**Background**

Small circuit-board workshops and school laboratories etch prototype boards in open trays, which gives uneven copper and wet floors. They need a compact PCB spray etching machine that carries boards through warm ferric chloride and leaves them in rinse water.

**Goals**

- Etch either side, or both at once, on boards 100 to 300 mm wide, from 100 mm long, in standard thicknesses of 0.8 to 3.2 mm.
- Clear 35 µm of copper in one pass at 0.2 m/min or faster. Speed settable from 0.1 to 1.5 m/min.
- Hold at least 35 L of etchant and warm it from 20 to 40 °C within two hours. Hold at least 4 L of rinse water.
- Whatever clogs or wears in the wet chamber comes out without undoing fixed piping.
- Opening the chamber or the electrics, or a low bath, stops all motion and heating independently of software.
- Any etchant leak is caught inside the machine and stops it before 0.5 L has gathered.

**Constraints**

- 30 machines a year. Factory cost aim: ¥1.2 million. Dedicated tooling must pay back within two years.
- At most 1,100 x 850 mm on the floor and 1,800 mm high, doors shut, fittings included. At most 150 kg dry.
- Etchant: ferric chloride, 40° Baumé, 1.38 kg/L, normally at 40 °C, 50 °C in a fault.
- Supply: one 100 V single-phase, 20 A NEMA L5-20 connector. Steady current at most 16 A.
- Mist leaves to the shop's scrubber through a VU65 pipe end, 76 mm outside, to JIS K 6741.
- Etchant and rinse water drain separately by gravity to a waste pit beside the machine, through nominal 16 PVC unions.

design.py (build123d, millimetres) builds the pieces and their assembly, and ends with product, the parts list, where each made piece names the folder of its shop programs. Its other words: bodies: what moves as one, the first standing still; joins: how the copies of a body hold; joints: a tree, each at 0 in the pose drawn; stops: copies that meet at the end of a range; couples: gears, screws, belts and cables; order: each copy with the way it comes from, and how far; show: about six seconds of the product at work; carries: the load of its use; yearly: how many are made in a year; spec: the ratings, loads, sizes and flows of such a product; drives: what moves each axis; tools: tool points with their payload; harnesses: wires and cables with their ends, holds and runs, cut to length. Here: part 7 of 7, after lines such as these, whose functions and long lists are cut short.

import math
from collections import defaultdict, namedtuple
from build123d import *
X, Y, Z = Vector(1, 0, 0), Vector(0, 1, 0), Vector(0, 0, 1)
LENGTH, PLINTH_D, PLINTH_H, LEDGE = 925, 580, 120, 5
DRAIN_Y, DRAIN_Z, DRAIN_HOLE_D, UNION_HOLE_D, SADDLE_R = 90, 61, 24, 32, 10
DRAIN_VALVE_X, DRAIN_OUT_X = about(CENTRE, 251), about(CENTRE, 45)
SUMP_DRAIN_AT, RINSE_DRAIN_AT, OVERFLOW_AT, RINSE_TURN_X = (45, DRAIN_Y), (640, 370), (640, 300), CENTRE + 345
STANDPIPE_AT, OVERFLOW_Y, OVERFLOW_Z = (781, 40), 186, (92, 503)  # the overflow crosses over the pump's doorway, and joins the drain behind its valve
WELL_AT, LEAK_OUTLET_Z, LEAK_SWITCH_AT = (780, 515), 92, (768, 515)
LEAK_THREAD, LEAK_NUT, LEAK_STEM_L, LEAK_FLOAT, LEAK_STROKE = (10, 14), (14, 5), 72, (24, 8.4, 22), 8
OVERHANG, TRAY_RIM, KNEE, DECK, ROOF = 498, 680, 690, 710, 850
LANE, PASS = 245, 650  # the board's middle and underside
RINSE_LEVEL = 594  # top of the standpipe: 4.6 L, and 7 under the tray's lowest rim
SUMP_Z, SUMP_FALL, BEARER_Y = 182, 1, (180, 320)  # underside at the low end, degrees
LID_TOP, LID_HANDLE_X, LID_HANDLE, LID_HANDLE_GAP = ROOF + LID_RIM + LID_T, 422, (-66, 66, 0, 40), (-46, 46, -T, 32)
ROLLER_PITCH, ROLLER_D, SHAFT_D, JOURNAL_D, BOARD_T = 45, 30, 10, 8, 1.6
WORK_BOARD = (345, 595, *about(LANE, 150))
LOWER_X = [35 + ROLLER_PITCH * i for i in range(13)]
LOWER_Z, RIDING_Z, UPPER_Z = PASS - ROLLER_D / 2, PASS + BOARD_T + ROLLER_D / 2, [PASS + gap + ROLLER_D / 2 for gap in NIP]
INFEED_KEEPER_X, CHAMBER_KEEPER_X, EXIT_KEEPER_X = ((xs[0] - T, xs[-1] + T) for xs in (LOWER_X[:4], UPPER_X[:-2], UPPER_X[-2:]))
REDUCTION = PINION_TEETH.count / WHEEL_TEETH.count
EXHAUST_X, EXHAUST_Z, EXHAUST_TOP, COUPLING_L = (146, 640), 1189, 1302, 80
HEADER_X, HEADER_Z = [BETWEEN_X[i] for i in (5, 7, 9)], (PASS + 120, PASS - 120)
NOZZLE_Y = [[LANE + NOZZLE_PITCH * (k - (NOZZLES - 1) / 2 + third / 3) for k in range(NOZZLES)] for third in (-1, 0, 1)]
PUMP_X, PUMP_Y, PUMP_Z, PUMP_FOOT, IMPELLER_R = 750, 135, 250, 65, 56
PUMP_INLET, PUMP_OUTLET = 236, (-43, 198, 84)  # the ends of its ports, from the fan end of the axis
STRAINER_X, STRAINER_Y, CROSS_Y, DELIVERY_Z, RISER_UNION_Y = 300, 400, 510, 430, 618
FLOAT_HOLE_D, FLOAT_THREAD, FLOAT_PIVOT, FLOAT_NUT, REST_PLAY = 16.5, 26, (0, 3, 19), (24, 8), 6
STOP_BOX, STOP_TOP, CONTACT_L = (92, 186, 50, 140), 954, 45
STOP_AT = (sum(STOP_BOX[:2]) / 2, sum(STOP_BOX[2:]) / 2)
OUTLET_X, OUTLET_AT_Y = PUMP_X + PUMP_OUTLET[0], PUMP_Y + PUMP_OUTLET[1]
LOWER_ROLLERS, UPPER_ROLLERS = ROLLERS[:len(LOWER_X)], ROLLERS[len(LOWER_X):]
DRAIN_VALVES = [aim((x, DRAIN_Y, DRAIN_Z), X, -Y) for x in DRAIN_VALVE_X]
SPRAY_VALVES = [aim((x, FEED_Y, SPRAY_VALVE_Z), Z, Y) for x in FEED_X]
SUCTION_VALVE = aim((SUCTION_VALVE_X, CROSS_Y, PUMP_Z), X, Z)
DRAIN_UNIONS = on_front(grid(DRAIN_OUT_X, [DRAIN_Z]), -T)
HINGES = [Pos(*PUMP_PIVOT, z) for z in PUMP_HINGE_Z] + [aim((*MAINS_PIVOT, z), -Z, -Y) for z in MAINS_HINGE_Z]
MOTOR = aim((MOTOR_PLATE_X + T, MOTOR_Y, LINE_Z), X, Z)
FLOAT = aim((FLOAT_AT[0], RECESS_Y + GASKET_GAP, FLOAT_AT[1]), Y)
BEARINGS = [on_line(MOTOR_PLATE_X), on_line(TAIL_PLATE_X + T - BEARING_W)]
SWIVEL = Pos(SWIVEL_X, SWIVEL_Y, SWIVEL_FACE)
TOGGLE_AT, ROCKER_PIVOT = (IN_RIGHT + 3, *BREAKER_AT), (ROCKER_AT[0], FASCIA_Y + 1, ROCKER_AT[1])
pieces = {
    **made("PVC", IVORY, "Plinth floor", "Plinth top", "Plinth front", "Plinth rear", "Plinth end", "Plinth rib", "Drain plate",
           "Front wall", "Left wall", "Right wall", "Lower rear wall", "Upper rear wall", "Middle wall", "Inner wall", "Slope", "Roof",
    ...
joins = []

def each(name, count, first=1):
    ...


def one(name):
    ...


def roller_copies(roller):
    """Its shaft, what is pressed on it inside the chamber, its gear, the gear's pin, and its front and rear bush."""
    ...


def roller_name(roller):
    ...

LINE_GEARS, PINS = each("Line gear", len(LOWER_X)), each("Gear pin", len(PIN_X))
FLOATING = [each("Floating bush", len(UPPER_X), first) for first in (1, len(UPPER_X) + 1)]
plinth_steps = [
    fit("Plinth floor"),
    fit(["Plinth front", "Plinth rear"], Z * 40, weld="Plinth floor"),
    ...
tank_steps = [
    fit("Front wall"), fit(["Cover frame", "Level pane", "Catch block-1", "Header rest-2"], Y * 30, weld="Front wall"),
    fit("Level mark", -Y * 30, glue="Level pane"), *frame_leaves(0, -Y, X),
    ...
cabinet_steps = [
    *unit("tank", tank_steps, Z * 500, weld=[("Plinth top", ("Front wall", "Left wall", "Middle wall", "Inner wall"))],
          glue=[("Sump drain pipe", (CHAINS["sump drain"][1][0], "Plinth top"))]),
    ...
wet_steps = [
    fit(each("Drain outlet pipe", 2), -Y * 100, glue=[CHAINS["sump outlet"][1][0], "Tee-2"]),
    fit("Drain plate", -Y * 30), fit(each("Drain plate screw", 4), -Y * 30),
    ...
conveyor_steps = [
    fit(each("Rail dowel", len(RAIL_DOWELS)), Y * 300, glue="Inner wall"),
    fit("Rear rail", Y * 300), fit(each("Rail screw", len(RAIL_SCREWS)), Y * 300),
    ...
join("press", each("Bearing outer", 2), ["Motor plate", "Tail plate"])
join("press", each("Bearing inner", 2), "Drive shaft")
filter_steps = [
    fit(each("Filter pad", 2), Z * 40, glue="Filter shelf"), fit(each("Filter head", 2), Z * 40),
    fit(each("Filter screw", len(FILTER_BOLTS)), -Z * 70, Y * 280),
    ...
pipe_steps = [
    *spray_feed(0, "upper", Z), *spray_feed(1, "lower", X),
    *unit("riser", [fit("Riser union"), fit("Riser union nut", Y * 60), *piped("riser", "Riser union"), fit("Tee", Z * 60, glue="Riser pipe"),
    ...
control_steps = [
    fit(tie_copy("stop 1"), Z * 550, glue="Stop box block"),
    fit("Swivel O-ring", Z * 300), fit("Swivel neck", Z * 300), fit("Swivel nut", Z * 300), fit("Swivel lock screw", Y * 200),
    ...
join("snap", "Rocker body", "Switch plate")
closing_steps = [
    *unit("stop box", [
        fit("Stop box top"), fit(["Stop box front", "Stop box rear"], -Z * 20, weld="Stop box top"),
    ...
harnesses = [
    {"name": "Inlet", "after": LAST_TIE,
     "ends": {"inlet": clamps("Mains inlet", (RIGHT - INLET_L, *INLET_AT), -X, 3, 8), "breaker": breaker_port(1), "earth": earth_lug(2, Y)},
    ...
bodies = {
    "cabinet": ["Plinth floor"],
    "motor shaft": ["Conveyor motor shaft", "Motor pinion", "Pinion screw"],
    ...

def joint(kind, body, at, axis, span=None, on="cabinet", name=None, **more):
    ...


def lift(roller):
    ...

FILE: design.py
joints = [
    joint("hinge", "motor shaft", MOTOR.position, -X, name="conveyor"),
    joint("hinge", "line shaft", BEARINGS[0].position, X),
    *(joint("hinge", roller_name(r), (r[0], LANE, r[1]), Y) for r in LOWER_ROLLERS),
    # An upper roller lies on the board by its weight, or, without one, on the ledges of its slots
    *(joint("slide", f"{roller_name(r)} lift", (r[0], LANE, r[1]), Z, lift(r), holds_by="load") for r in UPPER_ROLLERS),
    *(joint("hinge", roller_name(r), (r[0], LANE, r[1]), Y, on=f"{roller_name(r)} lift") for r in UPPER_ROLLERS),
    joint("slide", "board", (sum(WORK_BOARD[:2]) / 2, LANE, PASS), X, [0, 620], name="board feed", loose=True),
    joint("hinge", "impeller", (PUMP_X, OUTLET_AT_Y, PUMP_Z), Y, name="pump"),
    joint("hinge", "control box", SWIVEL.position, Z, [-90, 90], name="swivel", holds_by=["Swivel O-ring-1", "Swivel neck-1"]),
    joint("hinge", "rocker", ROCKER_PIVOT, -X, [0, 18], on="control box", holds_by=["Rocker body-1", "Rocker-1"]),
    joint("slide", "stop button", (*STOP_AT, STOP_TOP), -Z, [0, 4], holds_by=["Stop button body-1", "Stop button-1"]),
    joint("hinge", "pump door", HINGES[0].position, Z, [0, 180], holds_by=["Catch magnet-1", "Catch strike-1"]),
    joint("hinge", "end door", HINGES[2].position, -Z, [0, 180], holds_by=["Catch magnet-2", "Catch strike-2"]),
    joint("hinge", "breaker", TOGGLE_AT, -Y, [0, 40], holds_by=["Breaker body-1", "Breaker toggle-1"]),
    joint("slide", "lid", (LID_HANDLE_X, LANE, ROOF), Z, [0, 50], loose=True),  # lifted off the roof, then taken away to the front
    joint("hinge", "float", (FLOAT * Pos(FLOAT_PIVOT)).position, -X, [0, 25], holds_by="load"),
    joint("slide", "leak float", (*LEAK_SWITCH_AT, PLINTH_H - LEAK_STEM_L), Z, [0, LEAK_STROKE], holds_by="load"),
    joint("hinge", "suction valve", SUCTION_VALVE.position, Z, [0, 90], holds_by=["Suction valve body-1", "Suction valve handle-1"]),
    *(joint("hinge", f"{name} valve", place.position, Y, [0, 90], holds_by=[f"Valve body-{k + 1}", f"Valve handle-{k + 1}"])
      for k, (name, place) in enumerate(zip(("sump drain", "rinse drain", "upper spray", "lower spray"), DRAIN_VALVES + SPRAY_VALVES))),
]

couples = [
    {"follows": "line shaft", "drive": "conveyor", "ratio": REDUCTION, "between": ["Drive gear-1", "Motor pinion-1"]},
    *({"follows": roller_name(r), "drive": "line shaft", "ratio": 1, "between": [f"Roller gear-{k + 1}", LINE_GEARS[k]]} for k, r in enumerate(LOWER_ROLLERS)),
    *({"follows": roller_name(r), "drive": roller_name((r[0], LOWER_Z)), "ratio": -1, "between": [f"Upper gear-{k + 1}", f"Roller gear-{LOWER_X.index(r[0]) + 1}"]}
      for k, r in enumerate(UPPER_ROLLERS)),
]

FEED_PER_DEGREE, SHOW_FEED = math.pi * ROLLER_D / 360 * REDUCTION, 220

product = {
    "name": "PCB spray etching machine",
    "yearly": 30,  # built to order
    "pieces": pieces,
    "bodies": {name: [one(c) for c in copies] for name, copies in bodies.items()},
    "joins": joins,
    "joints": joints,
    "couples": couples,

    "stops": [{"joint": "swivel", "at": -90, "between": ["Swivel tab-1", "Swivel post-1"]},
              {"joint": "swivel", "at": 90, "between": ["Swivel tab-2", "Swivel post-1"]},
              {"joint": "pump door", "at": 0, "between": ["Pump door-1", "Catch block-1"]},
              {"joint": "end door", "at": 0, "between": ["End door-1", "Catch block-2"]},
              *({"joint": f"{roller_name(r)} lift", "at": at, "between": [bush, stop]} for r, bush in zip(UPPER_ROLLERS, FLOATING[0])
                for at, stop in zip(lift(r), ("Front rail-1", "Chamber keeper-1" if r[0] < CHAMBER_KEEPER_X[1] else "Exit keeper-1")))],
    "drives": [{"joint": "conveyor", "by": ["Conveyor motor-1", "Conveyor motor shaft-1"], "rated": 4, "peak": 6, "speed": 180, "brake": False},
               {"joint": "pump", "by": ["Pump body-1", "Pump impeller-1"], "rated": 0.6, "peak": 0.9, "speed": 17400, "brake": False}],
    "tools": [{"on": roller_copies(LOWER_ROLLERS[7])[0], "at": [LOWER_X[7], LANE, PASS], "payload_kg": 1}],
    "order": plinth_steps + cabinet_steps + wet_steps + conveyor_steps + filter_steps + pipe_steps + control_steps + closing_steps,
    "carries": [{"on": ["Sump floor-1"], "newtons": 545}, {"on": ["Tray floor-1"], "newtons": 46}],  # 40 L of etchant at 1.38 kg/L, 4.6 L of water
    "show": [{"move": {"swivel": -30, "rocker": 18}, "seconds": 1}, {"light": True, "seconds": 0.5},
             {"move": {"conveyor": SHOW_FEED / FEED_PER_DEGREE, "board feed": SHOW_FEED, "pump": 7200}, "seconds": 3, "steady": True},
             {"move": {"pump door": 100, "end door": 100, "lid": 50}, "seconds": 1.5}],
    "harnesses": harnesses,
    "spec": {
        "grams": 130000,
        "volts": 100, "watts": 1400, "bar": 2, "range_c": [25, 42], "rpm": 18.5,
        "hot": {heater: 85 for heater in each("Heater", 2)},  # the heated length, under the bath; gland and tip stay at the bath's 42 C
        "meets": ["FeCl3"],
        "wetted": [one(c) for c in ("Sump floor", "Inner wall", "Partition", "Inner lid", "Level pane", "Gallery gasket", "Gland gasket", "Front rail", "Rear rail",
                                    "Rail screw", "Wiper screw", "Hanger screw", "Keeper screw", "Wheel shaft", "Squeeze shaft", "Line shaft", "Gear pin", "Shaft seal", "Shaft hanger",
                                    "Conveyor wheel", "Squeeze sleeve", "Wiper", "Curtain", "Roller bush", "Floating bush", "Line gear", "Roller gear", "Upper gear", "Strainer",
                                    "Cleanout gasket", "Suction valve body", "Pump union", "Pump O-ring", "Port O-ring", "Gauge connector",
                                    "Pump impeller", "Riser pipe", "Filter head", "Filter bowl", "Filter O-ring", "Valve body", "Upper manifold", "Header O-ring",
                                    "Drive shaft", "Coupling block", "Seal plate", "Seal plate O-ring", "Header spigot", "Spigot O-ring", "Header plug", "Header screw", "Leak switch",
                                    "Spray header", "Spray nozzle", "Heater", "Float switch", "Temperature probe", "Overheat cutout", "Earth electrode")],
        "mates": [["Exhaust outlet-1", "VU65 spigot", [EXHAUST_X[0], LANE, EXHAUST_TOP], Z],
                  *([f"Drain union-{k + 1}", "PVC union 16", (place * Pos(0, 0, 26)).position, -Y] for k, place in enumerate(DRAIN_UNIONS)),
                  ["Filter head-1", "G3/4"], ["Filter head-2", "G3/4"], ["Pressure gauge-1", "G1/4"], ["Pump body-1", "G1"]],
        "work": [{"drive": "conveyor", "by": "motor", "out": roller_name(LOWER_ROLLERS[-1]), "travel": 360 * REDUCTION, "newtons": 300, "rated": 4000}],
        "loads": [{"in": one(c), "bar": 2} for c in ("Riser pipe", "Upper manifold", "Lower manifold", "Spray header")],
        "flows": [*({"of": "ferric chloride", "bar": 2, "in": [STRAINER_X, STRAINER_Y + 10, PUMP_Z], "out": [HEADER_X[0], NOZZLE_Y[0][0], z],
                     "open": {f"{name} spray valve": 0}, "shut": {f"{name} spray valve": 90}, "bore": 6} for name, z in zip(("upper", "lower"), HEADER_Z)),
                  {"of": "ferric chloride", "bar": 0.05, "in": [STRAINER_X, STRAINER_Y + 10, PUMP_Z], "out": [PUMP_X, PUMP_Y + PUMP_INLET + 40, PUMP_Z],
                   "open": {"suction valve": 0}, "shut": {"suction valve": 90}, "bore": 20},
                  {"of": "water", "bar": 0.05, "in": [*STANDPIPE_AT, RINSE_LEVEL - 10], "out": [DRAIN_OUT_X[1], -30, DRAIN_Z], "bore": 13},
                  *({"of": liquid, "bar": 0.05, "in": [*at, SUMP_Z], "out": [out, -30, DRAIN_Z],
                     "open": {f"{name} drain valve": 90}, "shut": {f"{name} drain valve": 0}, "bore": 13}
                    for name, liquid, at, out in zip(("sump", "rinse"), ("ferric chloride", "water"), (SUMP_DRAIN_AT, RINSE_DRAIN_AT), DRAIN_OUT_X))],
    },
}
